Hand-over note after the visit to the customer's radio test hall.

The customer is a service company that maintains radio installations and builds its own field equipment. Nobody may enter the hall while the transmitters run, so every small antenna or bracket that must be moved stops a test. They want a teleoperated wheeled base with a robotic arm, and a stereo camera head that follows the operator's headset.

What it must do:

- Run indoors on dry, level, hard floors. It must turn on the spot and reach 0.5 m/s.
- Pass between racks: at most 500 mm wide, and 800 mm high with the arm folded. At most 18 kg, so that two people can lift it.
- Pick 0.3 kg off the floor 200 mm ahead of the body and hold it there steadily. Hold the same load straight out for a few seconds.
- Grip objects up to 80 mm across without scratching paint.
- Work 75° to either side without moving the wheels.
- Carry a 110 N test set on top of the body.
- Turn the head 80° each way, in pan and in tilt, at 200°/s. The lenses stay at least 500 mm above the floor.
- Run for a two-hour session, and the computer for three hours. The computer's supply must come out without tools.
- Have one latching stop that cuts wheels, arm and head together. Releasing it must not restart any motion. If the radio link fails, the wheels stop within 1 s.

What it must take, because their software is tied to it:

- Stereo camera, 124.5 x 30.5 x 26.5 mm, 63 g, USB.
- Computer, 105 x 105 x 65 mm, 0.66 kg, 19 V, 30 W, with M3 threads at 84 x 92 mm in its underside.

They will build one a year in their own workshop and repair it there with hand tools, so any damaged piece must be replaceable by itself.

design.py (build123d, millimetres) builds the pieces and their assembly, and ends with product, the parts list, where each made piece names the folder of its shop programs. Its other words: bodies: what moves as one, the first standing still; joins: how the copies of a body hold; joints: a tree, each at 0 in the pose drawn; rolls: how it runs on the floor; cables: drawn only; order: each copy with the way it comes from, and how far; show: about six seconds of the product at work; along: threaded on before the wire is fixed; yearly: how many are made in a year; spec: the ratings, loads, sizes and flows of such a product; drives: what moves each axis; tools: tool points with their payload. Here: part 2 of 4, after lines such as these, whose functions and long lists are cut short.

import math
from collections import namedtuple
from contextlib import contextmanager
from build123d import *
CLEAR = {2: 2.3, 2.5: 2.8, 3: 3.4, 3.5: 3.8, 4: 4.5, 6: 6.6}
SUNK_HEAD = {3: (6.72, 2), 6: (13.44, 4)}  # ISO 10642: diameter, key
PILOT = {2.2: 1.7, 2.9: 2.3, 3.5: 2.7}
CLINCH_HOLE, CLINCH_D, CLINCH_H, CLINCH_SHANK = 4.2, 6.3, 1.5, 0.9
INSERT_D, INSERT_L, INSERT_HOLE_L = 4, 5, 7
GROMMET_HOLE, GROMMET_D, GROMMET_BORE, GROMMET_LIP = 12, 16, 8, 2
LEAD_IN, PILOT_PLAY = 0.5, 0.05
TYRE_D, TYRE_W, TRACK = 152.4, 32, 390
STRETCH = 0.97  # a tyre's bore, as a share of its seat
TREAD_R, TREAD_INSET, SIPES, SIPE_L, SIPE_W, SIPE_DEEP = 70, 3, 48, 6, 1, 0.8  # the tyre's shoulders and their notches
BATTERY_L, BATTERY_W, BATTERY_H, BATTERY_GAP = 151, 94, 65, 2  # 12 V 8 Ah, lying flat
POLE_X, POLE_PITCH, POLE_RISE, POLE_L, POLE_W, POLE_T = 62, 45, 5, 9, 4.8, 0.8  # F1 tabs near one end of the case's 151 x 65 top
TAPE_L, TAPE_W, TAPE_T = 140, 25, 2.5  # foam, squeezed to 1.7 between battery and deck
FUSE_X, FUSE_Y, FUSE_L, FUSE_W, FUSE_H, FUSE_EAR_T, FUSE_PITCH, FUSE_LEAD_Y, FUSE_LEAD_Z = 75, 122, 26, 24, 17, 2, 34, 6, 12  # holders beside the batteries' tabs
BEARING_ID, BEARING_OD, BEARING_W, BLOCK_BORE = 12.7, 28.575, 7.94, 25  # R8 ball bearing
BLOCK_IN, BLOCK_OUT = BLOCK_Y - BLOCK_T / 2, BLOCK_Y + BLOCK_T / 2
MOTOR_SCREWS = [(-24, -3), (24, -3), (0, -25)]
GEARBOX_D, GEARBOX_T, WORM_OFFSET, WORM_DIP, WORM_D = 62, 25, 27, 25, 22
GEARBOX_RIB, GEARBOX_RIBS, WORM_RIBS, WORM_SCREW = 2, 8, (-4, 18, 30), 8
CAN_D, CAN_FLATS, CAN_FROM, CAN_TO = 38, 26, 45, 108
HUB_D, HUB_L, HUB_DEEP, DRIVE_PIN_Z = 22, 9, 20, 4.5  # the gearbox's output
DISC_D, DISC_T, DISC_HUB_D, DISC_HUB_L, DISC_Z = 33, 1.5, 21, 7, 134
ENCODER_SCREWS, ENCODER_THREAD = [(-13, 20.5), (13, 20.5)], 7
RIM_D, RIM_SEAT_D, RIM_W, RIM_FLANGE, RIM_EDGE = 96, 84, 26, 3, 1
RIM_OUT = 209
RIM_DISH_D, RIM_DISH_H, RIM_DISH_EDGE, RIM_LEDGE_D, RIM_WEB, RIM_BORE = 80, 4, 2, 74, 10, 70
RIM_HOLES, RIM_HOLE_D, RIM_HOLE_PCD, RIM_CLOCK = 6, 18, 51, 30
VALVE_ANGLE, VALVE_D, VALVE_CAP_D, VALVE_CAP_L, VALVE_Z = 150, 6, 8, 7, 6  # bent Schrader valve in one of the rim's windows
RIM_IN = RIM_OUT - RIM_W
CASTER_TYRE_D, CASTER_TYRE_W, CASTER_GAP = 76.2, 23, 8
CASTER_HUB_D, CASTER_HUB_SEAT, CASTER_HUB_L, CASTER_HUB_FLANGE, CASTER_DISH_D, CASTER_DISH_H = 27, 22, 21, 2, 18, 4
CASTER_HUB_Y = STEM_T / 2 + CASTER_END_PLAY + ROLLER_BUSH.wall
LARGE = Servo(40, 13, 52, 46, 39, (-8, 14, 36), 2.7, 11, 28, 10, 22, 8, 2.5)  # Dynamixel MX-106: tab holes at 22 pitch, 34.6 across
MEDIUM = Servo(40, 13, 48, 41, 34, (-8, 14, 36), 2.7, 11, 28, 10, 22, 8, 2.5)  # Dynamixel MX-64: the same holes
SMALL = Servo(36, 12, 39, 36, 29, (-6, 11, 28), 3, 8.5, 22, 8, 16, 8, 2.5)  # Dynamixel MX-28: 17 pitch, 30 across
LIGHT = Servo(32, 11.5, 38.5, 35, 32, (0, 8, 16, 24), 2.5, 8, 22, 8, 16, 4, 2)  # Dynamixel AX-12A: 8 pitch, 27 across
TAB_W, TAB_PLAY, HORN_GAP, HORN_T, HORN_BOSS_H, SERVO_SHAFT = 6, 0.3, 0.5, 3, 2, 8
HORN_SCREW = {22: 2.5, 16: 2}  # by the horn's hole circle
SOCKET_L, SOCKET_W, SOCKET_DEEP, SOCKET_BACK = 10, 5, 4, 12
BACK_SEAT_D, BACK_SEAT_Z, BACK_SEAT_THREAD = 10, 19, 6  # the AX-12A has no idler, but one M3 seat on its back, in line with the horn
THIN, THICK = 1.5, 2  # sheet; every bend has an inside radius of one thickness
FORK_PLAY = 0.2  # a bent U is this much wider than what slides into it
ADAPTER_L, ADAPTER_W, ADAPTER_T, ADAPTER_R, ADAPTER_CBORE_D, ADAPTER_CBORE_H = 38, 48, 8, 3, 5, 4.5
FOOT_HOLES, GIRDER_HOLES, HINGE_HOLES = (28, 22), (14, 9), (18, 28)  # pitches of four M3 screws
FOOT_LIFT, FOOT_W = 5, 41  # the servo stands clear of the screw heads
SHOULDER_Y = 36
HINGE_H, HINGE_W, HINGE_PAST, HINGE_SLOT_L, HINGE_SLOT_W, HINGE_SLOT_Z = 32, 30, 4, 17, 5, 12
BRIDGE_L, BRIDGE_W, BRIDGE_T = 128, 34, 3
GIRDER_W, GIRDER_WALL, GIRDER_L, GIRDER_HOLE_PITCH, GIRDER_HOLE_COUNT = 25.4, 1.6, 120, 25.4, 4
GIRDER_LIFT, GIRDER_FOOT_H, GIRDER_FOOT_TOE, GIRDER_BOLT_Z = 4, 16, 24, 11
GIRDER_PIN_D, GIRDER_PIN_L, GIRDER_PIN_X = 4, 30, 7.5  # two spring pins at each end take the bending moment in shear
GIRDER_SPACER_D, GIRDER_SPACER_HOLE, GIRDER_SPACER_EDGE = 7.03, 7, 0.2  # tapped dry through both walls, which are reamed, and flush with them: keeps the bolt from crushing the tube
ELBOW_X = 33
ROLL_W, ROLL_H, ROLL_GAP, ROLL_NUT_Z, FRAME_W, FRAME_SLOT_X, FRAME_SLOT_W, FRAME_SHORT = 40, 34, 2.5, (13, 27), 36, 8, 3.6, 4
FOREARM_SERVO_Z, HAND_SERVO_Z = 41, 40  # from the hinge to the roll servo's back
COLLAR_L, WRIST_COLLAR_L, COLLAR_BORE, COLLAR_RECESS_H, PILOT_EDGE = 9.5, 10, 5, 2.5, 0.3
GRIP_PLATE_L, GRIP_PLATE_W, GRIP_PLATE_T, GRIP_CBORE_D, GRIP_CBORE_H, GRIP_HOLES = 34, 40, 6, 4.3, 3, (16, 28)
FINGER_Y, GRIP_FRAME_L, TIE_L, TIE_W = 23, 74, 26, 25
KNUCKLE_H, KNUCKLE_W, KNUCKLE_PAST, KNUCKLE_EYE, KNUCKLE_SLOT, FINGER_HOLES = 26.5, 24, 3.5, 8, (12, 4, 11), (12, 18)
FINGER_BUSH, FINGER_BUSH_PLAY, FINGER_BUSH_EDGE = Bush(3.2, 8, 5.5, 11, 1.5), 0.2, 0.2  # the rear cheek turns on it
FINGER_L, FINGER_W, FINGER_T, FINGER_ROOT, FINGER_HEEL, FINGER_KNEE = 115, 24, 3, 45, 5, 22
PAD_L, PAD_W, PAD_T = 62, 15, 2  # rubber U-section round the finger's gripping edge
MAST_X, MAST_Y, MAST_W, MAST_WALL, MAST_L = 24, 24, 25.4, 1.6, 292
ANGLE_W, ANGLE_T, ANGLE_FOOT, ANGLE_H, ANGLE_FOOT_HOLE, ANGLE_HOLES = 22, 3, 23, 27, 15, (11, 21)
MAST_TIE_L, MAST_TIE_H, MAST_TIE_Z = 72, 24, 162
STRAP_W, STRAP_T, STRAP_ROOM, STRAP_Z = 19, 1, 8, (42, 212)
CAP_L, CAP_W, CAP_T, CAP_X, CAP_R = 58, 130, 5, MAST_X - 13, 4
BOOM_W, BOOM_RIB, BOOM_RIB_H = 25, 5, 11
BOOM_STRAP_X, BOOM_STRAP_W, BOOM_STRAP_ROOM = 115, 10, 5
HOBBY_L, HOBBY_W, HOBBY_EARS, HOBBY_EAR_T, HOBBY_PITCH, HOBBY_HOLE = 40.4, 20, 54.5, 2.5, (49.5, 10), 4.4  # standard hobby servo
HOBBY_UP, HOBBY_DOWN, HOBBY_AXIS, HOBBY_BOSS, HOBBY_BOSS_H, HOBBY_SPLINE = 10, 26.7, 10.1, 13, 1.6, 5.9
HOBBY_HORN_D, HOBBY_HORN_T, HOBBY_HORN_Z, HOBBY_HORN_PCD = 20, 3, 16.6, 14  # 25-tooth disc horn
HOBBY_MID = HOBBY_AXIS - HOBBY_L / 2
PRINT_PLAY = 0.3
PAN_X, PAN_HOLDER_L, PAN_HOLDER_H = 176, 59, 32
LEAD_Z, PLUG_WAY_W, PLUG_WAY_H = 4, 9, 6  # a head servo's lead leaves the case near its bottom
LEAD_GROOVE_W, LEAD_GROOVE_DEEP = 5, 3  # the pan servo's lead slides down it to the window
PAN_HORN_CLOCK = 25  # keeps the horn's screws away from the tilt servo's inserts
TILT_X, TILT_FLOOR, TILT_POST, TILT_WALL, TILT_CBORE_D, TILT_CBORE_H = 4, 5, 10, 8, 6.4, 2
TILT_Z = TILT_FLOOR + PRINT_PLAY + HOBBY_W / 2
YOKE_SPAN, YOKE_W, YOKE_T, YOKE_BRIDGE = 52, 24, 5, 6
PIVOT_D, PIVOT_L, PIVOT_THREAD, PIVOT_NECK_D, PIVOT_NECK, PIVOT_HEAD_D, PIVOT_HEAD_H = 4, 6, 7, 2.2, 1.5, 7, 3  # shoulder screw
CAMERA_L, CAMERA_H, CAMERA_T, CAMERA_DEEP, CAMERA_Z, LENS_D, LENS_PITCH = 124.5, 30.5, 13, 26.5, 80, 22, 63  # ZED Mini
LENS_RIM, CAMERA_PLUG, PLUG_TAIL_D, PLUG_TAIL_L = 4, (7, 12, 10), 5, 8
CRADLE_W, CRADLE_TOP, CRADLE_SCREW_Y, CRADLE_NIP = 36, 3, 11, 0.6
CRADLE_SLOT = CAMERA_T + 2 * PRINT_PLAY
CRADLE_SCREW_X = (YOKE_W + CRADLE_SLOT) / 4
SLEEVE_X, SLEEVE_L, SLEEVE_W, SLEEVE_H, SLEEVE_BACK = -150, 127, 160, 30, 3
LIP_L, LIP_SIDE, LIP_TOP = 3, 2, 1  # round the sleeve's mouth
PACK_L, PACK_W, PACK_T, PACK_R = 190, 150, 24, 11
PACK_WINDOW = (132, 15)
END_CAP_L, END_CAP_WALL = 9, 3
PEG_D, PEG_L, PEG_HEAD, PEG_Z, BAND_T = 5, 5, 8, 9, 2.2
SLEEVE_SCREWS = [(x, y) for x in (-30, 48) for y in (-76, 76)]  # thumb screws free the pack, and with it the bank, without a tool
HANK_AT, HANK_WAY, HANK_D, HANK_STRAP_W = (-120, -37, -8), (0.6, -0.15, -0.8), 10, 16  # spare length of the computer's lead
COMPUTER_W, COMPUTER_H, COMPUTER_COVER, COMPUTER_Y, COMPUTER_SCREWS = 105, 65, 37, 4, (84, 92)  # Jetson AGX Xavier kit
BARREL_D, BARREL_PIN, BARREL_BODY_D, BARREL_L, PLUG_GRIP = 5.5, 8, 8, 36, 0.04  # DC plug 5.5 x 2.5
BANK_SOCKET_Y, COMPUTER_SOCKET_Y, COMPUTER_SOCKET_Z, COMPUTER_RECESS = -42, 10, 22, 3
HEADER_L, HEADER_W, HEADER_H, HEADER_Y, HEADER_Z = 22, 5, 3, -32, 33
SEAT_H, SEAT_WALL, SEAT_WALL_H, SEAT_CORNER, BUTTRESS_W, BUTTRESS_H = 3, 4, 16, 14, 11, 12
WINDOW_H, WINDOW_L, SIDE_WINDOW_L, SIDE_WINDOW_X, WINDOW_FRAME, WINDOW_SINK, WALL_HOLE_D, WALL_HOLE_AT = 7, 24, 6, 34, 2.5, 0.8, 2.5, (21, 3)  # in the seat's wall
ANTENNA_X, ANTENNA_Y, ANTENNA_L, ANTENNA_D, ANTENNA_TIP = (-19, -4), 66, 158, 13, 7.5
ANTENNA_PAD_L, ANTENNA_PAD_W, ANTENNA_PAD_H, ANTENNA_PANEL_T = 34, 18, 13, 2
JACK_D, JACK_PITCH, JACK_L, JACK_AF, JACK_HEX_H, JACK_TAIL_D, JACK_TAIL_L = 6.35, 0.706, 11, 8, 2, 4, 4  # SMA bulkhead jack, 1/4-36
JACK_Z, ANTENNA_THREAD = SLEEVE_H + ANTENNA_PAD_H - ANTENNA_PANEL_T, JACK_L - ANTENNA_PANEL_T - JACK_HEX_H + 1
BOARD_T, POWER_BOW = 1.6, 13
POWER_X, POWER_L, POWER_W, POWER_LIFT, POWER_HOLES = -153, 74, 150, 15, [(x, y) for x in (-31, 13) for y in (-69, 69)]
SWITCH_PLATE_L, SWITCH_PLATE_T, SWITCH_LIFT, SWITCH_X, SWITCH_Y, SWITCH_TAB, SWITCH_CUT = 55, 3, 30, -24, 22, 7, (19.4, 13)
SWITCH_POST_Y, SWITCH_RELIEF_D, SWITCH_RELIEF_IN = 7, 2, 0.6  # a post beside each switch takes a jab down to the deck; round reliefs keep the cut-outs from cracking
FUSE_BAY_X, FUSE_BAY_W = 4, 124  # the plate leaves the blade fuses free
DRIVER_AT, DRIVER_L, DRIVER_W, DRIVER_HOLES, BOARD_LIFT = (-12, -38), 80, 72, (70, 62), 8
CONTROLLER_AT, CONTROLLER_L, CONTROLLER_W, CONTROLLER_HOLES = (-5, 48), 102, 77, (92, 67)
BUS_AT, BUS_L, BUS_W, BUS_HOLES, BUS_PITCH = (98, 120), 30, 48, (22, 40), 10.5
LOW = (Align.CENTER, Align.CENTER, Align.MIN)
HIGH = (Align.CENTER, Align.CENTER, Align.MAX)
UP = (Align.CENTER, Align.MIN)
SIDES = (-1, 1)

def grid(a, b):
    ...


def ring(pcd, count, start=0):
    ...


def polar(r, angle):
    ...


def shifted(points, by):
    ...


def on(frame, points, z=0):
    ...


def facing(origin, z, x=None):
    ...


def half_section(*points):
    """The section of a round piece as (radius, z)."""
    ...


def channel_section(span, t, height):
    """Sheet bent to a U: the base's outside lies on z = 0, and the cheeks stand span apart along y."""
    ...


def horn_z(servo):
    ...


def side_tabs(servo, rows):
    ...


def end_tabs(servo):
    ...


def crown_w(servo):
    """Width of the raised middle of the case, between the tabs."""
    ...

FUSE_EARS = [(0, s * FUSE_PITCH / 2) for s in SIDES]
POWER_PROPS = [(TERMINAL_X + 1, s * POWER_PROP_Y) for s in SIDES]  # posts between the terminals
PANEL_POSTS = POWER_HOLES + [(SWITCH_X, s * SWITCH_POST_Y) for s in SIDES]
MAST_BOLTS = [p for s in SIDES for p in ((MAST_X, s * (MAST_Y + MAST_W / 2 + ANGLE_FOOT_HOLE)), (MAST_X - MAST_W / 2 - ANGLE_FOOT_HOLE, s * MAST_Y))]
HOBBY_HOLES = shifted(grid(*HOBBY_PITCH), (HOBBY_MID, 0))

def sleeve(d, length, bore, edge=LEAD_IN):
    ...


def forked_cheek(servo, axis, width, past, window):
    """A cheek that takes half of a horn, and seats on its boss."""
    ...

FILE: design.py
def make_finger_bracket():  # the front cheek, toward -y, is forked for the horn; the rear one is closed round the bush
    slot_l, slot_w, slot_z = KNUCKLE_SLOT
    with BuildPart() as bracket:
        extrude(forked_cheek(LIGHT, KNUCKLE_H, KNUCKLE_W, KNUCKLE_PAST, KNUCKLE_SLOT), amount=LIGHT.depth)
        with BuildSketch(Plane.XZ) as rear:
            Rectangle(KNUCKLE_W, KNUCKLE_H + KNUCKLE_EYE, align=UP)
            fillet(rear.vertices().group_by(Axis.Y)[-1], KNUCKLE_EYE)
            with Locations((0, KNUCKLE_H)):
                Circle((FINGER_BUSH.outside + FINGER_BUSH_PLAY) / 2, mode=Mode.SUBTRACT)
            with Locations((0, slot_z)):
                RectangleRounded(slot_l, slot_w, 1.5, mode=Mode.SUBTRACT)
        extrude(amount=-LIGHT.depth)
        extrude(channel_section(2 * horn_z(LIGHT) + FORK_PLAY, THIN, KNUCKLE_H + KNUCKLE_EYE), amount=KNUCKLE_W / 2, both=True, mode=Mode.INTERSECT)
        with Locations(*grid(*FINGER_HOLES)):
            Hole(CLINCH_HOLE / 2)
    return bracket.part


def make_finger_bush():  # its foot stands on the AX-12A's M3 seat
    with BuildPart() as bush:
        Cylinder(FINGER_BUSH.outside / 2, FINGER_BUSH.length, align=LOW)
        with Locations((0, 0, FINGER_BUSH.length)):
            Cylinder(FINGER_BUSH.flange / 2, FINGER_BUSH.wall, align=HIGH)
        chamfer(bush.edges().group_by(Axis.Z)[0] + bush.edges().group_by(Axis.Z)[-1], FINGER_BUSH_EDGE)
        Hole(FINGER_BUSH.bore / 2)
    return bush.part


BRIDGE_SCREWS = [p for s in SIDES for p in shifted(grid(*HINGE_HOLES), (0, s * SHOULDER_Y))]


def make_bridge_plate():
    with BuildPart() as plate:
        with BuildSketch():
            RectangleRounded(BRIDGE_W, BRIDGE_L, 3)
            with Locations(*[(0, s * SHOULDER_Y) for s in SIDES]):
                SlotOverall(18, 8, rotation=90, mode=Mode.SUBTRACT)
        extrude(amount=BRIDGE_T)
        with Locations(*BRIDGE_SCREWS):
            Hole(CLEAR[3] / 2)
        with Locations(*grid(*GIRDER_HOLES)):
            Hole(CLINCH_HOLE / 2)
    return plate.part


GIRDER_PINS = [(s * GIRDER_PIN_X, 0) for s in SIDES]


def make_girder_foot():
    heel, side, knee = -BRIDGE_W / 2, GIRDER_W / 2, GIRDER_FOOT_H / 2
    with BuildPart() as foot:
        extrude(channel_section(GIRDER_W + FORK_PLAY, THICK, GIRDER_FOOT_H), amount=GIRDER_FOOT_TOE, both=True)
        with BuildSketch(Plane.XZ):  # the cheeks run out as gussets
            Polygon((heel, 0), (GIRDER_FOOT_TOE, 0), (GIRDER_FOOT_TOE, knee), (side, GIRDER_FOOT_H), (-side, GIRDER_FOOT_H), (heel, knee), align=None)
            with Locations((0, GIRDER_BOLT_Z)):
                Circle(CLEAR[4] / 2, mode=Mode.SUBTRACT)
                with Locations(*GIRDER_PINS):
                    Circle(GIRDER_PIN_D / 2, mode=Mode.SUBTRACT)
        extrude(amount=GIRDER_W, both=True, mode=Mode.INTERSECT)
        with Locations(*grid(*GIRDER_HOLES)):
            Hole(CLEAR[3] / 2)
    return foot.part


GIRDER_WINDOWS = [GIRDER_L / 2 + (k - (GIRDER_HOLE_COUNT - 1) / 2) * GIRDER_HOLE_PITCH for k in range(GIRDER_HOLE_COUNT)]
GIRDER_ENDS = (GIRDER_BOLT_Z - GIRDER_LIFT, GIRDER_L + GIRDER_LIFT - GIRDER_BOLT_Z)


def make_girder():
    with BuildPart() as girder:
        with BuildSketch():
            Rectangle(GIRDER_W, GIRDER_W)
            Rectangle(GIRDER_W - 2 * GIRDER_WALL, GIRDER_W - 2 * GIRDER_WALL, mode=Mode.SUBTRACT)
        extrude(amount=GIRDER_L)
        with Locations(*[facing((0, 0, z), out) for z in GIRDER_WINDOWS for out in ((1, 0, 0), (0, 1, 0))]):
            Hole(GROMMET_HOLE / 2, GIRDER_W)
        with Locations(*[facing((0, 0, z), (0, 1, 0), (1, 0, 0)) for z in GIRDER_ENDS]):
            Hole(GIRDER_SPACER_HOLE / 2, GIRDER_W)
            with Locations(*GIRDER_PINS):
                Hole(GIRDER_PIN_D / 2, GIRDER_W)
    return girder.part


def make_girder_spacer():
    return sleeve(GIRDER_SPACER_D, GIRDER_W, CLEAR[4], GIRDER_SPACER_EDGE)


ELBOW_TABS = [(x, y) for x, y in side_tabs(LARGE, LARGE.rows[1:]) if y > 0] + end_tabs(LARGE)


def make_elbow_bracket():
    back, front, upright = -ADAPTER_L / 2, ELBOW_X - LARGE.rows[1] + 4, ELBOW_X - LARGE.tail + TAB_W
    low, top, axis = FOOT_LIFT + TAB_W, FOOT_LIFT + LARGE.width, FOOT_LIFT + LARGE.width / 2
    with BuildPart() as bracket:
        extrude(channel_section(LARGE.tabs + FORK_PLAY, THIN, top), amount=ADAPTER_L, both=True)
        with BuildSketch(Plane.XZ) as cheek:  # lies on the servo's lower tab and on its end tab
            Polygon((back, 0), (front, 0), (front, low), (upright, low), (upright, top), (back, top), align=None)
            fillet([v for v in cheek.vertices() if v.Y > 1], 1)
            with Locations(*[(ELBOW_X - x, axis - y) for x, y in ELBOW_TABS]):
                Circle(CLEAR[2.5] / 2, mode=Mode.SUBTRACT)
        extrude(amount=LARGE.tabs, both=True, mode=Mode.INTERSECT)
        with Locations(*grid(*FOOT_HOLES)):
            Hole(CLEAR[3] / 2)
    return bracket.part


def roll_span(servo):
    return servo.width + 2 * ROLL_GAP


def roll_top(servo, back):
    """From the hinge to the outside of the roll bracket's base."""
    return back + (servo.depth + servo.tabs) / 2 + THIN


ROLL_NUTS = [(s * FRAME_SLOT_X, z) for s in SIDES for z in ROLL_NUT_Z]


def roll_bracket(servo):
    with BuildPart() as bracket:
        extrude(channel_section(roll_span(servo), THIN, ROLL_H), amount=ROLL_W / 2, both=True)
        fillet(bracket.edges().filter_by(Axis.Y).group_by(Axis.Z)[-1], 3)
        with BuildSketch():  # the crown and the horn pass through the base
            with Locations((-servo.nose - THIN, 0)):
                RectangleRounded(ROLL_W, crown_w(servo) + 2 * TAB_PLAY, 1, align=(Align.MIN, Align.CENTER))
            with Locations(*side_tabs(servo, servo.rows[:2])):
                Circle(CLEAR[2.5] / 2)
        extrude(amount=THIN, mode=Mode.SUBTRACT)
        with Locations(*[facing((x, 0, z), (0, 1, 0)) for x, z in ROLL_NUTS]):
            Hole(CLINCH_HOLE / 2)
    return bracket.part


def make_forearm_roll_bracket():
    return roll_bracket(MEDIUM)


def make_wrist_roll_bracket():
    return roll_bracket(SMALL)


def roll_frame(servo, back):
    reach = roll_top(servo, back) - HINGE_H
    with BuildPart() as frame:
        extrude(channel_section(roll_span(servo) + 2 * THIN + FORK_PLAY, THIN, reach - FRAME_SHORT), amount=FRAME_W / 2, both=True)
        fillet(frame.edges().filter_by(Axis.Y).group_by(Axis.Z)[-1], 3)
        with BuildSketch(Plane.XZ):  # the slots set the link's length
            with Locations(*[(s * FRAME_SLOT_X, reach - sum(ROLL_NUT_Z) / 2) for s in SIDES]):
                SlotCenterToCenter(ROLL_NUT_Z[1] - ROLL_NUT_Z[0] + 8, FRAME_SLOT_W, rotation=90)
        extrude(amount=servo.width, both=True, mode=Mode.SUBTRACT)
        with Locations(*grid(*HINGE_HOLES)):
            Hole(CLINCH_HOLE / 2)
    return frame.part


def make_forearm_frame():
    return roll_frame(MEDIUM, FOREARM_SERVO_Z)


def make_wrist_frame():
    return roll_frame(SMALL, HAND_SERVO_Z)


def collar(servo, length):
    """Sits on the horn's boss, and has the same boss for the plate."""
    with BuildPart() as part:
        add(sleeve(servo.horn, length, COLLAR_BORE))
        with Locations((0, 0, length)):
            Cylinder((servo.boss - PILOT_PLAY) / 2, HORN_BOSS_H, align=LOW)
        chamfer(part.edges().group_by(Axis.Z)[-1], PILOT_EDGE)
        with Locations(Rot(180, 0, 0)):
            CounterBoreHole(COLLAR_BORE / 2, servo.boss / 2, COLLAR_RECESS_H)
            Cone(servo.boss / 2, servo.boss / 2 + PILOT_EDGE, PILOT_EDGE, align=HIGH, mode=Mode.SUBTRACT)
        with Locations(*ring(servo.pcd, 4)):
            Hole(CLEAR[HORN_SCREW[servo.pcd]] / 2)
    return part.part


def make_forearm_collar():
    return collar(MEDIUM, COLLAR_L)


def make_wrist_collar():
    return collar(SMALL, WRIST_COLLAR_L)


def make_gripper_plate():
    with BuildPart() as plate:
        with BuildSketch():
            RectangleRounded(GRIP_PLATE_L, GRIP_PLATE_W, ADAPTER_R)
        extrude(amount=GRIP_PLATE_T)
        Hole(SMALL.boss / 2)  # Dynamixel horn: 8 boss, 16 circle
        with Locations(*[(x, y, GRIP_PLATE_T) for x, y in ring(SMALL.pcd, 4)]):
            CounterBoreHole(CLEAR[2] / 2, GRIP_CBORE_D / 2, GRIP_CBORE_H)
        with Locations(*grid(*GRIP_HOLES)):  # M3
            Hole(3 / 2)
    return plate.part


def make_gripper_frame():
    with BuildPart() as frame:
        extrude(channel_section(LIGHT.tabs + FORK_PLAY, THIN, FOOT_LIFT + TAB_W), amount=GRIP_FRAME_L / 2, both=True)
        fillet(frame.edges().filter_by(Axis.Y).group_by(Axis.Z)[-1], 2)
        with Locations(*[facing((s * FINGER_Y + y, 0, FOOT_LIFT + LIGHT.edge), (0, 1, 0)) for s in SIDES for _, y in end_tabs(LIGHT)]):
            Hole(CLEAR[2] / 2)
        with Locations(*grid(*GRIP_HOLES[::-1])):
            Hole(CLEAR[3] / 2)
    return frame.part


TIE_HOLES = grid(LIGHT.rows[3] - LIGHT.rows[1], 2 * (FINGER_Y - LIGHT.width / 2 + LIGHT.edge))


def make_gripper_tie():
    with BuildPart() as tie:
        with BuildSketch():
            RectangleRounded(TIE_L, TIE_W + 1, 2)
        extrude(amount=THIN)
        with Locations(*TIE_HOLES):
            Hole(CLEAR[2] / 2)
    return tie.part


FINGER_TIP, FINGER_EDGE = FINGER_L - FINGER_ROOT / 2, KNUCKLE_W / 2 + 1


def make_finger():
    root, back = FINGER_ROOT / 2, -KNUCKLE_W / 2
    with BuildPart() as finger:
        with BuildSketch() as outline:
            Polygon((back, -root), (FINGER_EDGE, -root), (FINGER_EDGE, FINGER_HEEL), (FINGER_EDGE + FINGER_W, FINGER_KNEE), (FINGER_EDGE + FINGER_W, FINGER_TIP),
                    (FINGER_EDGE, FINGER_TIP), (FINGER_EDGE, root + 6), (back, root), align=None)
            fillet(outline.vertices(), 1.5)
        extrude(amount=FINGER_T)
        with Locations(*grid(*FINGER_HOLES)):
            Hole(CLEAR[3] / 2)
    return finger.part


PAD_R = FINGER_T / 2 + PAD_T


def make_finger_pad():  # the finger's edge lies on the z axis
    with BuildPart() as pad:
        with BuildSketch():
            Circle(PAD_R)
            Rectangle(PAD_W - PAD_R, 2 * PAD_R, align=(Align.MAX, Align.CENTER))
            Rectangle(PAD_W, FINGER_T, align=(Align.MAX, Align.CENTER), mode=Mode.SUBTRACT)
        extrude(amount=PAD_L / 2, both=True)
    return pad.part


# ================================================================ mast and head
MAST_CROSS = [*ANGLE_HOLES, MAST_L - ANGLE_HOLES[0]]  # bolts along y
MAST_REAR = [*ANGLE_HOLES, MAST_L - ANGLE_HOLES[1]]  # bolts in the rear wall


def make_mast_tube():
    with BuildPart() as tube:
        with BuildSketch():
            Rectangle(MAST_W, MAST_W)
            Rectangle(MAST_W - 2 * MAST_WALL, MAST_W - 2 * MAST_WALL, mode=Mode.SUBTRACT)
        extrude(amount=MAST_L)
        with Locations(*[facing((0, 0, z), (0, 1, 0)) for z in MAST_CROSS]):  # through both walls: one tube serves left and right
            Hole(CLEAR[4] / 2, MAST_W)
        with Locations(*[facing((-MAST_W / 2, 0, z), (-1, 0, 0)) for z in MAST_REAR]):
            Hole(CLEAR[4] / 2, 2 * MAST_WALL)
        with Locations(facing((0, 0, MAST_TIE_Z), (1, 0, 0))):
            Hole(CLEAR[4] / 2, MAST_W)
    return tube.part


def make_corner_bracket():  # its back lies on y = 0 and its foot on z = 0
    with BuildPart() as bracket:
        with Locations((0, ANGLE_FOOT + ANGLE_T, 0)):
            add(extrude(channel_section(2 * ANGLE_FOOT, ANGLE_T, ANGLE_H), amount=ANGLE_W / 2, both=True, mode=Mode.PRIVATE))
        split(bisect_by=Plane.XZ.offset(-ANGLE_FOOT))
        fillet(bracket.edges().filter_by(Axis.Y).group_by(Axis.Z)[-1] + bracket.edges().filter_by(Axis.Z).group_by(Axis.Y)[-1], 3)
        with Locations((0, ANGLE_FOOT_HOLE), *[facing((0, 0, z), (0, 1, 0)) for z in ANGLE_HOLES]):
            Hole(CLEAR[4] / 2, 2 * ANGLE_T)
    return bracket.part


def make_mast_tie():
    with BuildPart() as tie:
        with BuildSketch():
            RectangleRounded(MAST_TIE_L, MAST_TIE_H, 2)
        extrude(amount=THICK)
        with Locations(*[(s * MAST_Y, 0) for s in SIDES]):
            Hole(CLEAR[4] / 2)
    return tie.part


PAN_SEAT = facing((PAN_X, HOBBY_MID, PAN_HOLDER_H), (0, 0, 1), (0, -1, 0))


def make_boom():
    with BuildPart() as boom:
        with BuildSketch():
            with Locations((CAP_X, 0)):
                RectangleRounded(CAP_L, CAP_W, CAP_R)
            with Locations(((CAP_X + PAN_X) / 2, 0)):
                Rectangle(PAN_X - CAP_X, BOOM_W)
        extrude(amount=CAP_T)
        for s in SIDES:  # ribs
            with BuildSketch(Plane.XZ.offset(s * (BOOM_W - BOOM_RIB) / 2)):
                Polygon((CAP_X, CAP_T), (PAN_X, CAP_T), (PAN_X, BOOM_RIB_H), (CAP_X + CAP_L / 2, BOOM_RIB_H), align=None)
            extrude(amount=BOOM_RIB / 2, both=True)
        with BuildSketch():  # holder of the pan servo
            with Locations((PAN_X, 0)):
                RectangleRounded(BOOM_W, PAN_HOLDER_L, 2)
        extrude(amount=PAN_HOLDER_H)
        with Locations((PAN_X, 0, CAP_T)):
            Box(HOBBY_W + 2 * PRINT_PLAY, HOBBY_L + 2 * PRINT_PLAY, PAN_HOLDER_H, align=LOW, mode=Mode.SUBTRACT)
        with BuildSketch(Plane.XZ.offset(PAN_HOLDER_L / 2)):  # way for the lead's plug, with a roof that prints without support
            with Locations((PAN_X, PAN_HOLDER_H - HOBBY_DOWN + LEAD_Z)):
                Rectangle(PLUG_WAY_W, PLUG_WAY_H)
                with Locations((0, PLUG_WAY_H / 2)):
                    Trapezoid(PLUG_WAY_W, PLUG_WAY_W / 2 - 1, 45, align=UP)
        extrude(amount=-HOBBY_W / 2, mode=Mode.SUBTRACT)
        with BuildSketch(Plane.XY.offset(PAN_HOLDER_H)):  # groove for the lead
            with Locations((PAN_X, -HOBBY_L / 2 - PRINT_PLAY)):
                SlotOverall(2 * LEAD_GROOVE_DEEP, LEAD_GROOVE_W, rotation=90)
        extrude(amount=LEAD_Z - HOBBY_DOWN, mode=Mode.SUBTRACT)
        with Locations(*on(PAN_SEAT, HOBBY_HOLES)):
            Hole(INSERT_D / 2, INSERT_HOLE_L)
        with Locations(*MAST_BOLTS):
            Hole(CLEAR[4] / 2)
    return boom.part


TILT_EARS = HOBBY_HORN_Z - YOKE_SPAN / 2
TILT_SEAT = facing((TILT_X, TILT_EARS, TILT_Z), (0, -1, 0), (-1, 0, 0))
TILT_BACK = TILT_EARS + HOBBY_DOWN + PRINT_PLAY + TILT_WALL
HOBBY_FOUR, PAN_FOUR = ring(HOBBY_HORN_PCD, 4, 45), ring(HOBBY_HORN_PCD, 4, 45 + PAN_HORN_CLOCK)


def make_tilt_holder():  # stands on the pan horn
    middle, height = TILT_X - HOBBY_MID, TILT_Z + HOBBY_W / 2
    with BuildPart() as holder:
        with BuildSketch():
            with Locations((middle, (TILT_BACK - HOBBY_HORN_D / 2 - 2) / 2)):
                RectangleRounded(PAN_HOLDER_L, TILT_BACK + HOBBY_HORN_D / 2 + 2, 2)
        extrude(amount=TILT_FLOOR)
        with Locations((middle, TILT_EARS + TILT_POST / 2)):  # posts for the servo's ears
            Box(PAN_HOLDER_L, TILT_POST, height, align=LOW)
        with Locations((middle, 0, TILT_FLOOR)):
            Box(HOBBY_L + 2 * PRINT_PLAY, YOKE_SPAN, height, align=LOW, mode=Mode.SUBTRACT)
        with Locations((TILT_X, TILT_BACK - TILT_WALL / 2)):  # carries the yoke's pivot
            Box(HOBBY_W, TILT_WALL, height, align=LOW)
        with Locations(*on(TILT_SEAT, HOBBY_HOLES)):
            Cylinder(INSERT_D / 2, INSERT_HOLE_L, align=HIGH, mode=Mode.SUBTRACT)
        with Locations(facing((TILT_X, TILT_BACK, TILT_Z), (0, 1, 0))):
            Cylinder(INSERT_D / 2, TILT_WALL, align=HIGH, mode=Mode.SUBTRACT)
        with Locations(*[(x, y, TILT_FLOOR) for x, y in PAN_FOUR]):
            Cylinder(CLEAR[3] / 2, TILT_FLOOR, align=HIGH, mode=Mode.SUBTRACT)
            with Locations((0, 0, -TILT_CBORE_H)):
                Cylinder(TILT_CBORE_D / 2, height, align=LOW, mode=Mode.SUBTRACT)
    return holder.part


YOKE_TOP = CAMERA_Z - CAMERA_H / 2
CRADLE_SCREWS = grid(2 * CRADLE_SCREW_X, 2 * CRADLE_SCREW_Y)


def make_tilt_yoke():  # upright, about the tilt axis
    with BuildPart() as yoke:
        with BuildSketch(Plane.XZ):
            Circle(YOKE_W / 2)
            Rectangle(YOKE_W, YOKE_TOP, align=UP)
        extrude(amount=YOKE_SPAN / 2 + YOKE_T, both=True)
        with BuildSketch(Plane.YZ):
            with Locations((0, -YOKE_BRIDGE)):
                RectangleRounded(YOKE_SPAN, 2 * YOKE_TOP, 3)
        extrude(amount=YOKE_W, both=True, mode=Mode.SUBTRACT)
        with Locations(*on(facing((0, -YOKE_SPAN / 2, 0), (0, -1, 0), (1, 0, 0)), HOBBY_FOUR + [(0, 0)])):
            Hole(CLEAR[3] / 2, 2 * YOKE_T)
        with Locations(facing((0, YOKE_SPAN / 2, 0), (0, 1, 0))):
            Hole((PIVOT_D + PRINT_PLAY) / 2, 2 * YOKE_T)
        with Locations(*[(x, y, YOKE_TOP) for x, y in CRADLE_SCREWS]):
            Hole(2.5 / 2, 2 * YOKE_BRIDGE)
    return yoke.part

def make_camera_cradle():  # four screws draw it down on the camera
    with BuildPart() as cradle:
        with Locations((0, 0, CRADLE_NIP)):
            Box(YOKE_W, CRADLE_W, CAMERA_H + CRADLE_TOP - CRADLE_NIP, align=LOW)
        fillet(cradle.edges().filter_by(Axis.Y).group_by(Axis.Z)[-1], 3)
        Box(CRADLE_SLOT, CRADLE_W, CAMERA_H, align=LOW, mode=Mode.SUBTRACT)
        with Locations(*CRADLE_SCREWS):
            Hole(PILOT[2.2] / 2, 9)
    return cradle.part


# ================================================================ computer holder
PACK_FRONT = SLEEVE_BACK - SLEEVE_L / 2 + PACK_L
SEAT_Z = SLEEVE_H + SEAT_H
SLEEVE_PEG_X, CAP_PEG_X = SLEEVE_L / 2 - 7, PACK_FRONT + END_CAP_WALL - END_CAP_L / 2
COMPUTER_BOLTS = shifted(grid(*COMPUTER_SCREWS), (0, COMPUTER_Y))


def pegs(x):
    """Headed pegs for the rubber bands, on both sides."""
    with Locations(*[facing((x, s * SLEEVE_W / 2, PEG_Z), (0, s, 0)) for s in SIDES]):
        Cylinder(PEG_D / 2, PEG_L, align=LOW)
        with Locations((0, 0, PEG_L)):
            Cylinder(PEG_HEAD / 2, 1.5, align=LOW)


def make_pack_sleeve():
    seat = COMPUTER_W + 2 * PRINT_PLAY
    wall = Plane.XZ.shift_origin((0, 0, SEAT_Z + SEAT_WALL_H / 2)).offset(seat / 2 + SEAT_WALL - COMPUTER_Y)
    with BuildPart() as box:
        Box(SLEEVE_L, SLEEVE_W, SLEEVE_H, align=LOW)
        fillet(box.edges().filter_by(Axis.X).group_by(Axis.Z)[-1], 2)
        with BuildSketch(Plane.YZ.offset(SLEEVE_L / 2)):  # lip
            RectangleRounded(SLEEVE_W + 2 * LIP_SIDE, SLEEVE_H + LIP_TOP, 4, align=UP)
        extrude(amount=-LIP_L)
        with Locations((0, COMPUTER_Y, SLEEVE_H)), GridLocations(seat + SEAT_WALL, seat + SEAT_WALL, 2, 2):  # buttresses at the seat's corners
            Box(BUTTRESS_W, BUTTRESS_W, BUTTRESS_H, align=LOW)
        with Locations((0, COMPUTER_Y, SLEEVE_H)):  # seat of the computer: a wall on the right, two corners on the left
            Box(seat + 2 * SEAT_WALL, seat + 2 * SEAT_WALL, SEAT_H + SEAT_WALL_H, align=LOW)
        with BuildSketch(Plane.XY.offset(SEAT_Z)):
            with Locations((0, COMPUTER_Y)):
                Rectangle(seat, seat)
                Rectangle(SLEEVE_L, seat - 2 * SEAT_CORNER + 2 * SEAT_WALL)
                Rectangle(seat - 2 * SEAT_CORNER + 2 * SEAT_WALL, seat, align=UP)
        extrude(amount=SEAT_WALL_H, mode=Mode.SUBTRACT)
        with BuildSketch(wall):  # three windows and two holes
            Rectangle(WINDOW_L, WINDOW_H)
            with GridLocations(2 * SIDE_WINDOW_X, 0, 2, 1):
                Rectangle(SIDE_WINDOW_L, WINDOW_H)
            with Locations(*[(s * WALL_HOLE_AT[0], WALL_HOLE_AT[1]) for s in SIDES]):
                Circle(WALL_HOLE_D / 2)
        extrude(amount=-SEAT_WALL, mode=Mode.SUBTRACT)
        with BuildSketch(wall):  # sunk frames round the small windows
            with GridLocations(2 * SIDE_WINDOW_X, 0, 2, 1):
                Rectangle(SIDE_WINDOW_L + 2 * WINDOW_FRAME, WINDOW_H + 2 * WINDOW_FRAME)
        extrude(amount=-WINDOW_SINK, mode=Mode.SUBTRACT)
        with Locations((sum(ANTENNA_X) / 2, ANTENNA_Y, SLEEVE_H)):  # pad for the antennas: its tunnel takes the jacks' hexagons and leads
            Box(ANTENNA_PAD_L, ANTENNA_PAD_W, ANTENNA_PAD_H, align=LOW)
            Box(ANTENNA_PAD_L, JACK_AF + 2 * PRINT_PLAY, JACK_Z - SLEEVE_H, align=LOW, mode=Mode.SUBTRACT)
        with BuildSketch(Plane.XY.offset(JACK_Z)):  # each jack slides in from its end
            with Locations(*[(x + s * JACK_L / 2, ANTENNA_Y) for s, x in zip(SIDES, ANTENNA_X)]):
                SlotCenterToCenter(JACK_L, JACK_D + PRINT_PLAY)
        extrude(amount=ANTENNA_PANEL_T, mode=Mode.SUBTRACT)
        with BuildSketch(Plane.YZ.offset(SLEEVE_BACK - SLEEVE_L / 2)):
            with Locations((0, SLEEVE_H / 2)):
                RectangleRounded(PACK_W + 2 * PRINT_PLAY, PACK_T + 2 * PRINT_PLAY, PACK_R)
        extrude(amount=SLEEVE_L, mode=Mode.SUBTRACT)
        with BuildSketch(Plane.YZ):  # window for the display and the sockets
            with Locations((0, SLEEVE_H / 2)):
                RectangleRounded(*PACK_WINDOW, 3)
        extrude(amount=-SLEEVE_L, mode=Mode.SUBTRACT)
        with Locations(*[facing((x, y, SLEEVE_H - (SLEEVE_H - PACK_T) / 2 + PRINT_PLAY), (0, 0, -1)) for x, y in COMPUTER_BOLTS]):
            CounterSinkHole(CLEAR[3] / 2, SUNK_HEAD[3][0] / 2, 2 * SEAT_H, 90)
        with Locations(*COMPUTER_BOLTS):  # way for the driver
            Hole(8 / 2, SLEEVE_H / 4)
        with Locations(*[facing((x, y, 0), (0, 0, -1)) for x, y in SLEEVE_SCREWS]):
            CounterBoreHole(CLEAR[3] / 2, INSERT_D / 2, INSERT_L + 1, INSERT_HOLE_L + LEAD_IN)
        pegs(SLEEVE_PEG_X)
    return box.part


def make_pack_cap():
    with BuildPart() as cap:
        with BuildSketch(Plane.YZ):
            with Locations((0, SLEEVE_H / 2)):
                RectangleRounded(SLEEVE_W, SLEEVE_H, 4)
        extrude(amount=END_CAP_L / 2, both=True)
        with BuildSketch(Plane.YZ.offset(END_CAP_L / 2 - END_CAP_WALL)):
            with Locations((0, SLEEVE_H / 2)):
                RectangleRounded(PACK_W + 2 * PRINT_PLAY, PACK_T + 2 * PRINT_PLAY, PACK_R)
        extrude(amount=-END_CAP_L, mode=Mode.SUBTRACT)
        pegs(0)
    return cap.part


# ================================================================ boards
def board(length, width, holes):
    with BuildPart() as part:
        with BuildSketch():
            RectangleRounded(length, width, 3)
        extrude(amount=BOARD_T)
        with Locations(*holes):
            Hole(3.2 / 2)
    return part.part


def rear_bow():
    """The bow of the power board's rear edge, which follows the deck's rim."""
    with BuildSketch() as bow:
        with BuildLine():
            ThreePointArc((-POWER_L / 2, 3 - POWER_W / 2), (-POWER_L / 2 - POWER_BOW, 0), (-POWER_L / 2, POWER_W / 2 - 3))
            Line((-POWER_L / 2, POWER_W / 2 - 3), (-POWER_L / 2, 3 - POWER_W / 2))
        make_face()
    return bow.sketch


def make_power_board():
    with BuildPart() as power:
        add(board(POWER_L, POWER_W, PANEL_POSTS + POWER_PROPS))
        extrude(rear_bow(), amount=BOARD_T, dir=(0, 0, 1))
    return power.part


def make_motor_board():
    return board(DRIVER_L, DRIVER_W, grid(*DRIVER_HOLES))


SWITCHES = [(SWITCH_X, s * SWITCH_Y) for s in SIDES]


def make_switch_plate():
    with BuildPart() as plate:
        with BuildSketch():
            with Locations(((SWITCH_PLATE_L - POWER_L) / 2, 0)):
                RectangleRounded(SWITCH_PLATE_L, POWER_W, 3)
            add(rear_bow())
            with Locations((FUSE_BAY_X + POWER_L / 2, 0)):
                RectangleRounded(POWER_L, FUSE_BAY_W, 4, mode=Mode.SUBTRACT)
            with Locations(*SWITCHES):
                Rectangle(*SWITCH_CUT[::-1], mode=Mode.SUBTRACT)
                with Locations(*grid(*[side - 2 * SWITCH_RELIEF_IN for side in SWITCH_CUT[::-1]])):
                    Circle(SWITCH_RELIEF_D / 2, mode=Mode.SUBTRACT)
        extrude(amount=SWITCH_PLATE_T)
        with Locations(*PANEL_POSTS):
            Hole(CLEAR[3] / 2)
    return plate.part


# ================================================================ bought units
def make_tyre():  # 6 x 1.25 inch, about its middle plane
    seat, crown, half, tread = RIM_SEAT_D * STRETCH / 2, TYRE_D / 2, TYRE_W / 2, TYRE_W / 2 - TREAD_INSET
    inner, outer = RIM_IN - TRACK / 2, RIM_OUT - RIM_FLANGE - TRACK / 2
    window, web = RIM_HOLE_PCD / 2, RIM_OUT - RIM_DISH_H - TRACK / 2
    with BuildPart() as tyre:
        with BuildSketch(Plane.XZ):
            with BuildLine():
                Polyline((RIM_D / 2, inner), (seat, inner), (seat, outer), (RIM_D / 2, outer), (RIM_D / 2 + 1, half - 2))
                ThreePointArc((RIM_D / 2 + 1, half - 2), (59, half), (TREAD_R, tread))
                ThreePointArc((TREAD_R, tread), (crown, 0), (TREAD_R, -tread))
                ThreePointArc((TREAD_R, -tread), (59, -half), (RIM_D / 2 + 1, 2 - half))
                Line((RIM_D / 2 + 1, 2 - half), (RIM_D / 2, inner))
            make_face()
            with Locations(*[(crown - z * z / 33, z) for z in (-9, -3, 3, 9)]):  # ribbed tread
                Rectangle(2.4, 1, mode=Mode.SUBTRACT)
            with Locations((59, 0)):  # the tube's air room
                Circle(11.5, mode=Mode.SUBTRACT)
        revolve(axis=Axis.Z)
        with PolarLocations(TREAD_R, SIPES), Locations(*[Pos(0, 0, s * tread) * Rot(0, s * 35, 0) for s in SIDES]):  # notches in the shoulders
            Box(SIPE_L, SIPE_W, 2 * SIPE_DEEP, mode=Mode.SUBTRACT)
        with BuildLine(Plane.XZ.rotated((0, 0, VALVE_ANGLE))) as stem:  # the tube's valve, bent into a window of the rim
            FilletPolyline((seat + 2, inner + VALVE_Z), (window, inner + VALVE_Z), (window, web - VALVE_CAP_L), radius=VALVE_D - 2)
        with BuildSketch(Plane.XY.offset(web - VALVE_CAP_L)):
            with Locations(polar(window, VALVE_ANGLE)):
                Circle(VALVE_D / 2)
        sweep(path=stem.wire())
        with Locations((*polar(window, VALVE_ANGLE), web)):
            Cylinder(VALVE_CAP_D / 2, VALVE_CAP_L, align=HIGH)
    return tyre.part


def make_caster_tyre():  # in the hub's coordinates
    low, top = CASTER_GAP / 2 - CASTER_HUB_Y, CASTER_HUB_L - CASTER_HUB_FLANGE
    middle, crown = low + CASTER_TYRE_W / 2, CASTER_TYRE_D / 2
    with BuildPart() as tyre:
        with BuildSketch(Plane.XZ):
            with Locations(((crown + 6) / 2, middle)):
                RectangleRounded(crown - 6, CASTER_TYRE_W, 10)
            Rectangle(CASTER_HUB_SEAT * STRETCH, 4 * CASTER_TYRE_W, mode=Mode.SUBTRACT)
            with Locations((0, top)):
                Rectangle(CASTER_HUB_D * STRETCH, CASTER_TYRE_W, align=UP, mode=Mode.SUBTRACT)
            with Locations(*[(crown - max(abs(z) - 1.5, 0) ** 2 / 18, middle + z) for z in (-6.5, -2.5, 2.5, 6.5)]):
                Rectangle(1.6, 0.7, mode=Mode.SUBTRACT)
        revolve(axis=Axis.Z)
    return tyre.part


def worm_axis(hand):
    """Along the worm toward the motor can; hand is -1 on the right side and 1 on the left."""
    x, y = polar(1, WORM_DIP)
    return facing((hand * WORM_OFFSET * y, WORM_OFFSET * x, -GEARBOX_T / 2), (hand * x, -y, 0), (0, 0, 1))


def gearmotor(hand):
    with BuildPart() as motor:
        Cylinder(GEARBOX_D / 2, GEARBOX_T, align=HIGH)
        fillet(motor.edges().filter_by(GeomType.CIRCLE), 2)
        with BuildSketch(Plane(worm_axis(hand)).offset(-12)):
            Circle(WORM_D / 2)
        extrude(amount=CAN_FROM + 12)
        with Locations((0, 0, -GEARBOX_T / 2)), PolarLocations(GEARBOX_D / 2, GEARBOX_RIBS, 180 / GEARBOX_RIBS):  # ribs
            Box(2 * GEARBOX_RIB, GEARBOX_RIB, GEARBOX_T - 4)
        with Locations(*[worm_axis(hand) * Pos(0, 0, z) for z in WORM_RIBS]):
            Cylinder(GEARBOX_T / 2 - LEAD_IN, GEARBOX_RIB)
        with Locations(worm_axis(hand) * facing((0, -hand * WORM_D / 2, WORM_SCREW), (0, -hand, 0))):  # a screw of the case, on its boss
            Cylinder(4, 2 * GEARBOX_RIB)
            Cylinder(2.75, 2 * GEARBOX_RIB, align=LOW)
        with BuildSketch(Plane(worm_axis(hand)).offset(CAN_FROM)):
            Circle(CAN_D / 2)
            Rectangle(CAN_FLATS, CAN_D, mode=Mode.INTERSECT)
        extrude(amount=CAN_TO - CAN_FROM)
        with Locations(worm_axis(hand) * Pos(0, 0, CAN_TO)):  # end bearing and the socket of the lead
            Cylinder(7, 5, align=LOW)
        Hole(HUB_D / 2 + 0.05, HUB_DEEP + 2)
        with Locations(*MOTOR_SCREWS):
            Hole(6 / 2, 15)
    return motor.part


def make_right_gearmotor():
    return gearmotor(-1)


def make_left_gearmotor():
    return gearmotor(1)


def make_gearmotor_hub():
    with BuildPart() as hub:
        with Locations((0, 0, HUB_L)):
            Cylinder(HUB_D / 2, HUB_L + HUB_DEEP + 2, align=HIGH)
            CounterSinkHole(BEARING_ID / 2, BEARING_ID / 2 + LEAD_IN, HUB_L + HUB_DEEP - 1, 90)
        with Locations(facing((0, 0, DRIVE_PIN_Z), (0, 1, 0))):
            Hole(3 / 2)
    return hub.part


def make_encoder():  # board with a two-channel light barrier that straddles the disc
    gap = BLOCK_IN - DISC_Z - DISC_HUB_L - DISC_T / 2
    with BuildPart() as encoder:
        with Locations((0, 19)):
            Box(34, 11, BOARD_T, align=LOW)
        with Locations((0, 17)):
            Box(12, 10, gap + 4.5, align=LOW)
        with Locations((0, 12, gap)):
            Box(12, 11, DISC_T + 1.5, mode=Mode.SUBTRACT)
        with Locations(*ENCODER_SCREWS):
            Hole(3.2 / 2)
    return encoder.part


def bearing_ring(inside, outside, width):
    with BuildPart() as part:
        Cylinder(outside / 2, width, align=LOW)
        Hole(inside / 2)
    return part.part


def make_battery():  # lies on its side about its middle, with the case's top toward +y
    with BuildPart() as battery:
        Box(BATTERY_L, BATTERY_W, BATTERY_H)
        fillet(battery.edges().filter_by(Axis.Y), 3)
        with Locations(*[(POLE_X, BATTERY_W / 2, s * POLE_PITCH / 2) for s in SIDES]):
            Box(POLE_T, POLE_RISE, POLE_W, align=(Align.MAX, Align.MIN, Align.CENTER))
            with Locations((0, POLE_RISE)):
                Box(POLE_L, POLE_T, POLE_W, align=(Align.MAX, Align.CENTER, Align.CENTER))
    return battery.part


def make_battery_tape():
    with BuildPart() as tape:
        Box(TAPE_L, TAPE_W, TAPE_T, align=LOW)
    return tape.part


def make_battery_fuse():  # its leads leave toward +x, and cap and fuse pull off toward -x
    with BuildPart() as holder:
        Box(FUSE_L, FUSE_W, FUSE_H, align=LOW)
        fillet(holder.edges().filter_by(Axis.X).group_by(Axis.Z)[-1], 3)
        with Locations((-FUSE_L / 2, 0, FUSE_H / 2 + 1)):
            Box(10, FUSE_W - 2, FUSE_H - 6, align=(Align.MAX, Align.CENTER, Align.CENTER))
        with BuildSketch():
            SlotCenterToCenter(FUSE_PITCH, 9, rotation=90)
        extrude(amount=FUSE_EAR_T)
        with Locations(*FUSE_EARS):
            Hole(3.2 / 2)
    return holder.part


def servo_case(servo):
    length = servo.nose + servo.tail
    with BuildPart() as case:
        with BuildSketch() as outline:
            with Locations((length / 2 - servo.nose, 0)):
                Rectangle(length, servo.width)
            chamfer(outline.vertices().group_by(Axis.X)[0], 3.5)
            chamfer(outline.vertices().group_by(Axis.X)[-1], 1)
        extrude(amount=servo.tabs / 2, both=True)
        with BuildSketch():  # crown
            with Locations(((length - TAB_W - TAB_PLAY) / 2 - servo.nose, 0)):
                RectangleRounded(length - TAB_W - TAB_PLAY, crown_w(servo) - 0.4, 2.5)
        extrude(amount=servo.depth / 2, both=True)
        for z in (-servo.tabs / 2 + 6, servo.tabs / 2 - 6):  # seams of the three-part case
            with BuildSketch(Plane.XY.offset(z)):
                with Locations((length / 2 - servo.nose, 0)):
                    Rectangle(length + 1, servo.width + 1)
                    Rectangle(length - 0.8, servo.width - 0.8, mode=Mode.SUBTRACT)
            extrude(amount=0.25, both=True, mode=Mode.SUBTRACT)
        Hole(SERVO_SHAFT / 2 + 0.03)
        with Locations(*side_tabs(servo, servo.rows), *end_tabs(servo)):
            Hole(servo.screw / 2)
        with Locations(*[(servo.tail - TAB_W - 4, s * (crown_w(servo) / 2 - 4), servo.depth / 2) for s in SIDES]):  # case bolts
            Hole(2, 1)
        with Locations(*servo_sockets(servo)):
            Box(SOCKET_W, SOCKET_L, SOCKET_DEEP, align=HIGH, mode=Mode.SUBTRACT)
    return case.part


def servo_sockets(servo):
    x = servo.tail - SOCKET_BACK
    return [*[facing((x, s * servo.width / 2, 0), (0, s, 0), (1, 0, 0)) for s in SIDES], facing((x, 0, -servo.depth / 2), (0, 0, -1), (1, 0, 0))]


def horn_disc(servo):  # its face lies on z = 0
    rim_r, boss = servo.horn / 2, (servo.boss - PILOT_PLAY) / 2
    with BuildPart() as horn:
        revolve(half_section((0, -HORN_T), (rim_r, -HORN_T), (rim_r, -LEAD_IN), (rim_r - LEAD_IN, 0), (boss, 0), (boss, HORN_BOSS_H - PILOT_EDGE),
                             (boss - PILOT_EDGE, HORN_BOSS_H), (3, HORN_BOSS_H), (3, 0), (0, 0)), Axis.Z)
        with Locations(*ring(servo.pcd, servo.holes)):
            Hole(HORN_SCREW[servo.pcd] / 2, HORN_T)
        Cylinder(2.4, HORN_BOSS_H - PILOT_EDGE, align=LOW)  # the horn's centre screw
    return horn.part


def servo_output(servo, idler):
    with BuildPart() as output:
        with Locations((0, 0, horn_z(servo))):
            Cylinder(SERVO_SHAFT / 2, horn_z(servo) + servo.depth / 2 + HORN_GAP * idler, align=HIGH)
        with Locations(*[Rot(turn, 0, 0) * Pos(0, 0, horn_z(servo)) for turn in (0, 180)[:1 + idler]]):
            add(horn_disc(servo))
    return output.part


def make_finger_servo_case():
    with BuildPart() as case:
        add(servo_case(LIGHT))
        with Locations(facing((0, 0, -BACK_SEAT_Z), (0, 0, -1))):
            Cylinder(BACK_SEAT_D / 2, BACK_SEAT_Z, align=HIGH)
            Hole(3 / 2, BACK_SEAT_THREAD)
    return case.part


def make_finger_servo_output():  # a horn in front only
    with BuildPart() as output:
        with Locations((0, 0, horn_z(LIGHT))):
            Cylinder(SERVO_SHAFT / 2, horn_z(LIGHT) - HORN_GAP, align=HIGH)
            add(horn_disc(LIGHT))
    return output.part


def make_hobby_servo_case():  # the ears' underside lies on z = 0
    with BuildPart() as case:
        with Locations((HOBBY_MID, 0, HOBBY_UP)):
            Box(HOBBY_L, HOBBY_W, HOBBY_UP + HOBBY_DOWN, align=HIGH)
        fillet(case.edges().filter_by(Axis.Z), 1)
        with BuildSketch():
            with Locations((HOBBY_MID, 0)):
                RectangleRounded(HOBBY_EARS, HOBBY_W - 1, 1.6)
            with Locations(*HOBBY_HOLES):
                Circle(HOBBY_HOLE / 2, mode=Mode.SUBTRACT)
        extrude(amount=HOBBY_EAR_T)
        with Locations((0, 0, HOBBY_UP)):
            Cylinder(HOBBY_BOSS / 2, HOBBY_BOSS_H, align=LOW)
            with Locations((-8, 0)):
                Cylinder(5, HOBBY_BOSS_H, align=LOW)
            Hole(HOBBY_SPLINE / 2 + 0.03, 10)
        with Locations((HOBBY_AXIS, 0, LEAD_Z - HOBBY_DOWN)):  # the lead comes out here
            Box(3, 4.5, 3, mode=Mode.SUBTRACT)
    return case.part


def make_hobby_servo_horn():
    with BuildPart() as horn:
        with Locations((0, 0, HOBBY_HORN_Z)):
            Cylinder(HOBBY_HORN_D / 2, HOBBY_HORN_T, align=HIGH)
            Cylinder(4.4, HOBBY_HORN_Z - HOBBY_UP - HOBBY_BOSS_H - 0.3, align=HIGH)
            Cylinder(HOBBY_SPLINE / 2, HOBBY_HORN_Z, align=HIGH)
            Hole(2.8, 1)
            with Locations(*HOBBY_FOUR):
                Hole(3 / 2, HOBBY_HORN_T)
    return horn.part


def make_camera():  # looks along +x
    with BuildPart() as camera:
        with BuildSketch(Plane.YZ):
            RectangleRounded(CAMERA_L, CAMERA_H, 5)
        extrude(amount=CAMERA_T / 2, both=True)
        chamfer(camera.edges().group_by(Axis.X)[0] + camera.edges().group_by(Axis.X)[-1], 1)
        with BuildSketch(Plane.YZ):  # seam
            Rectangle(CAMERA_L + 1, CAMERA_H + 1)
            RectangleRounded(CAMERA_L - 1, CAMERA_H - 1, 4.5, mode=Mode.SUBTRACT)
        extrude(amount=0.6, both=True, mode=Mode.SUBTRACT)
        with Locations(*[facing((CAMERA_DEEP - CAMERA_T / 2, s * LENS_PITCH / 2, 0), (1, 0, 0)) for s in SIDES]):
            Cylinder(LENS_D / 2 - 1, CAMERA_DEEP - CAMERA_T, align=HIGH)
            Cylinder(LENS_D / 2, LENS_RIM, align=HIGH)
            CounterSinkHole(5, LENS_D / 2 - 2, 3, 140)
            with Locations((0, 0, -LENS_RIM / 2)):  # seam of the lens's ring
                Torus(LENS_D / 2, 0.4, mode=Mode.SUBTRACT)
        with Locations(facing((0, CAMERA_L / 2, 0), (0, 1, 0), (1, 0, 0))):
            Box(*CAMERA_PLUG, align=LOW)
            with Locations((0, 0, CAMERA_PLUG[2])):
                Cone(CAMERA_PLUG[0] / 2 - PILOT_EDGE, PLUG_TAIL_D / 2, PLUG_TAIL_L, align=LOW)
    return camera.part


SOCKET_FACE = COMPUTER_W / 2 - COMPUTER_RECESS
COMPUTER_SOCKET = facing((-SOCKET_FACE, COMPUTER_SOCKET_Y, COMPUTER_SOCKET_Z), (-1, 0, 0))
BANK_SOCKET = facing((0, BANK_SOCKET_Y, 0), (-1, 0, 0))
HEADER = facing((COMPUTER_W / 2, HEADER_Y, HEADER_Z), (1, 0, 0), (0, 1, 0))


def make_computer():
    deck = COMPUTER_H - COMPUTER_COVER
    with BuildPart() as computer:
        with Locations((0, 0, deck)):
            Box(COMPUTER_W, COMPUTER_W, COMPUTER_COVER, align=LOW)
        fillet(computer.edges().filter_by(Axis.Z), 1.5)
        with Locations((4, 0, COMPUTER_H)):  # vents in the cover
            with GridLocations(10, 0, 5, 1):
                Box(2, COMPUTER_W - 6, 6, mode=Mode.SUBTRACT)
        with Locations(*[(0, s * COMPUTER_SCREWS[1] / 2) for s in SIDES]):  # feet
            Box(COMPUTER_W, COMPUTER_W - COMPUTER_SCREWS[1], SEAT_WALL_H, align=LOW)
        with Locations((0, 0, SEAT_WALL_H)):  # carrier board and module
            Box(COMPUTER_W, COMPUTER_W, BOARD_T, align=LOW)
            Box(COMPUTER_W - 2 * COMPUTER_RECESS, COMPUTER_W - 14, deck - SEAT_WALL_H, align=LOW)
        with BuildSketch(Plane.YZ):  # cover of the card slot
            with Locations((-COMPUTER_W / 2 + 2, deck - 5.5)):
                RectangleRounded(12, 10, 3)
        extrude(amount=COMPUTER_W / 2 - 6, both=True)
        with Locations(*[(s * SOCKET_FACE, y, COMPUTER_SOCKET_Z) for s, row in ((-1, (-28, -10, 28)), (1, (-10, 10, 28))) for y in row]):  # data sockets
            Box(10, 13, 6, mode=Mode.SUBTRACT)
        with Locations(COMPUTER_SOCKET):
            Hole((BARREL_D - PLUG_GRIP) / 2, BARREL_PIN + 1)
        with Locations(HEADER):
            Box(HEADER_L, HEADER_W, HEADER_H, align=LOW)
        with Locations(*grid(*COMPUTER_SCREWS)):
            Hole(3 / 2, 8)
    return computer.part


def make_pulse_driver():  # plugs on the computer's header
    with BuildPart() as driver:
        Box(4, 26, 9, align=(Align.MIN, Align.CENTER, Align.CENTER))
        Box(2 * HEADER_H, HEADER_L - PLUG_GRIP, HEADER_W - PLUG_GRIP, mode=Mode.SUBTRACT)
        with Locations((4, 0, 3)):
            Box(BOARD_T, 30, 22, align=(Align.MIN, Align.CENTER, Align.CENTER))
            with Locations((BOARD_T, 0, -5), (BOARD_T, 0, 6)):  # terminals
                Box(8, 28, 8, align=(Align.MIN, Align.CENTER, Align.CENTER))
    return driver.part


def make_power_bank():
    with BuildPart() as bank:
        with BuildSketch(Plane.YZ):
            RectangleRounded(PACK_W, PACK_T, PACK_R)
        extrude(amount=PACK_L)
        with Locations((0, 48, 0)):  # display
            Box(1, 20, 11, mode=Mode.SUBTRACT)
        with Locations((0, 12, 0), (0, -8, 0)):  # USB sockets
            Box(16, 13, 5.5, mode=Mode.SUBTRACT)
        with Locations(BANK_SOCKET):
            Hole((BARREL_D - PLUG_GRIP) / 2, BARREL_PIN + 1)
    return bank.part


def make_barrel_plug():
    pin, body = BARREL_D / 2, BARREL_BODY_D / 2
    with BuildPart() as barrel:
        revolve(half_section((0, -BARREL_PIN), (pin - 0.3, -BARREL_PIN), (pin, 0.3 - BARREL_PIN), (pin, 0), (body, 0), (body, 0.65 * BARREL_L), (pin, BARREL_L), (0, BARREL_L)), Axis.Z)
    return barrel.part


def strap(length, width, room, height):
    """Round a section, with room for leads on its -x side."""
    with BuildPart() as loop:
        with BuildSketch():
            with Locations((-room / 2, 0)):
                RectangleRounded(length + room + 2 * STRAP_T, width + 2 * STRAP_T, STRAP_T)
                Rectangle(length + room, width, mode=Mode.SUBTRACT)
        extrude(amount=height / 2, both=True)
    return loop.part


def make_cable_strap():
    return strap(MAST_W, MAST_W, STRAP_ROOM, STRAP_W)


def make_boom_strap():
    return strap(BOOM_RIB_H, BOOM_W, BOOM_STRAP_ROOM, BOOM_STRAP_W)


def make_lead_strap():
    return bearing_ring(HANK_D, HANK_D + 4 * STRAP_T, HANK_STRAP_W)


def make_antenna_jack():  # its hexagon bears on z = 0
    with BuildPart() as jack:
        with BuildSketch():
            RegularPolygon(JACK_AF / 2, 6, major_radius=False)
        extrude(amount=-JACK_HEX_H)
        Cylinder(JACK_D / 2, JACK_L, align=LOW)
        Cylinder(JACK_TAIL_D / 2, JACK_HEX_H + JACK_TAIL_L, align=HIGH)
    return jack.part


def make_antenna_nut():
    with BuildPart() as nut:
        with BuildSketch():
            RegularPolygon(JACK_AF / 2, 6, major_radius=False)
        extrude(amount=JACK_HEX_H)
        Hole(JACK_D / 2)
    return nut.part


def make_antenna():
    with BuildPart() as antenna:
        revolve(half_section((0, ANTENNA_THREAD), (JACK_D / 2, ANTENNA_THREAD), (JACK_D / 2, 0), (ANTENNA_D / 2, 0),
                             (ANTENNA_D / 2, 24), (ANTENNA_D / 2 - 0.6, 24.5), (ANTENNA_D / 2, 25),
                             (ANTENNA_D / 2, 82), (ANTENNA_TIP / 2 + 0.5, 110), (ANTENNA_TIP / 2, ANTENNA_L - 1), (ANTENNA_TIP / 2 - 1, ANTENNA_L), (0, ANTENNA_L)), Axis.Z)
    return antenna.part


def make_rubber_band():  # as stretched over its two pegs
    with BuildPart() as band:
        with BuildSketch():
            SlotCenterToCenter(CAP_PEG_X - SLEEVE_PEG_X, PEG_D + 2 * BAND_T)
            SlotCenterToCenter(CAP_PEG_X - SLEEVE_PEG_X, PEG_D, mode=Mode.SUBTRACT)
        extrude(amount=BAND_T)
    return band.part


def make_controller_board():
    with BuildPart() as controller:
        add(board(CONTROLLER_L, CONTROLLER_W, grid(*CONTROLLER_HOLES)))
        for at, size in (((0, 0), (12, 12, 1.5)), ((44, -10), (12, 12, 8)), ((-5, 32), (56, 5, 8.5)), ((-5, -32), (56, 5, 8.5)), ((-28, 0), (20, 36, 8))):
            with Locations((*at, BOARD_T)):
                Box(*size, align=LOW)
    return controller.part


def make_bus_adapter():
    with BuildPart() as adapter:
        add(board(BUS_L, BUS_W, grid(*BUS_HOLES)))
        for at, size in (((-10, 0), (9, 12, 8)), *[((10, k * BUS_PITCH), (6, 9, 7)) for k in (-1, 0, 1)]):  # USB and bus sockets
            with Locations((*at, BOARD_T)):
                Box(*size, align=LOW)
    return adapter.part
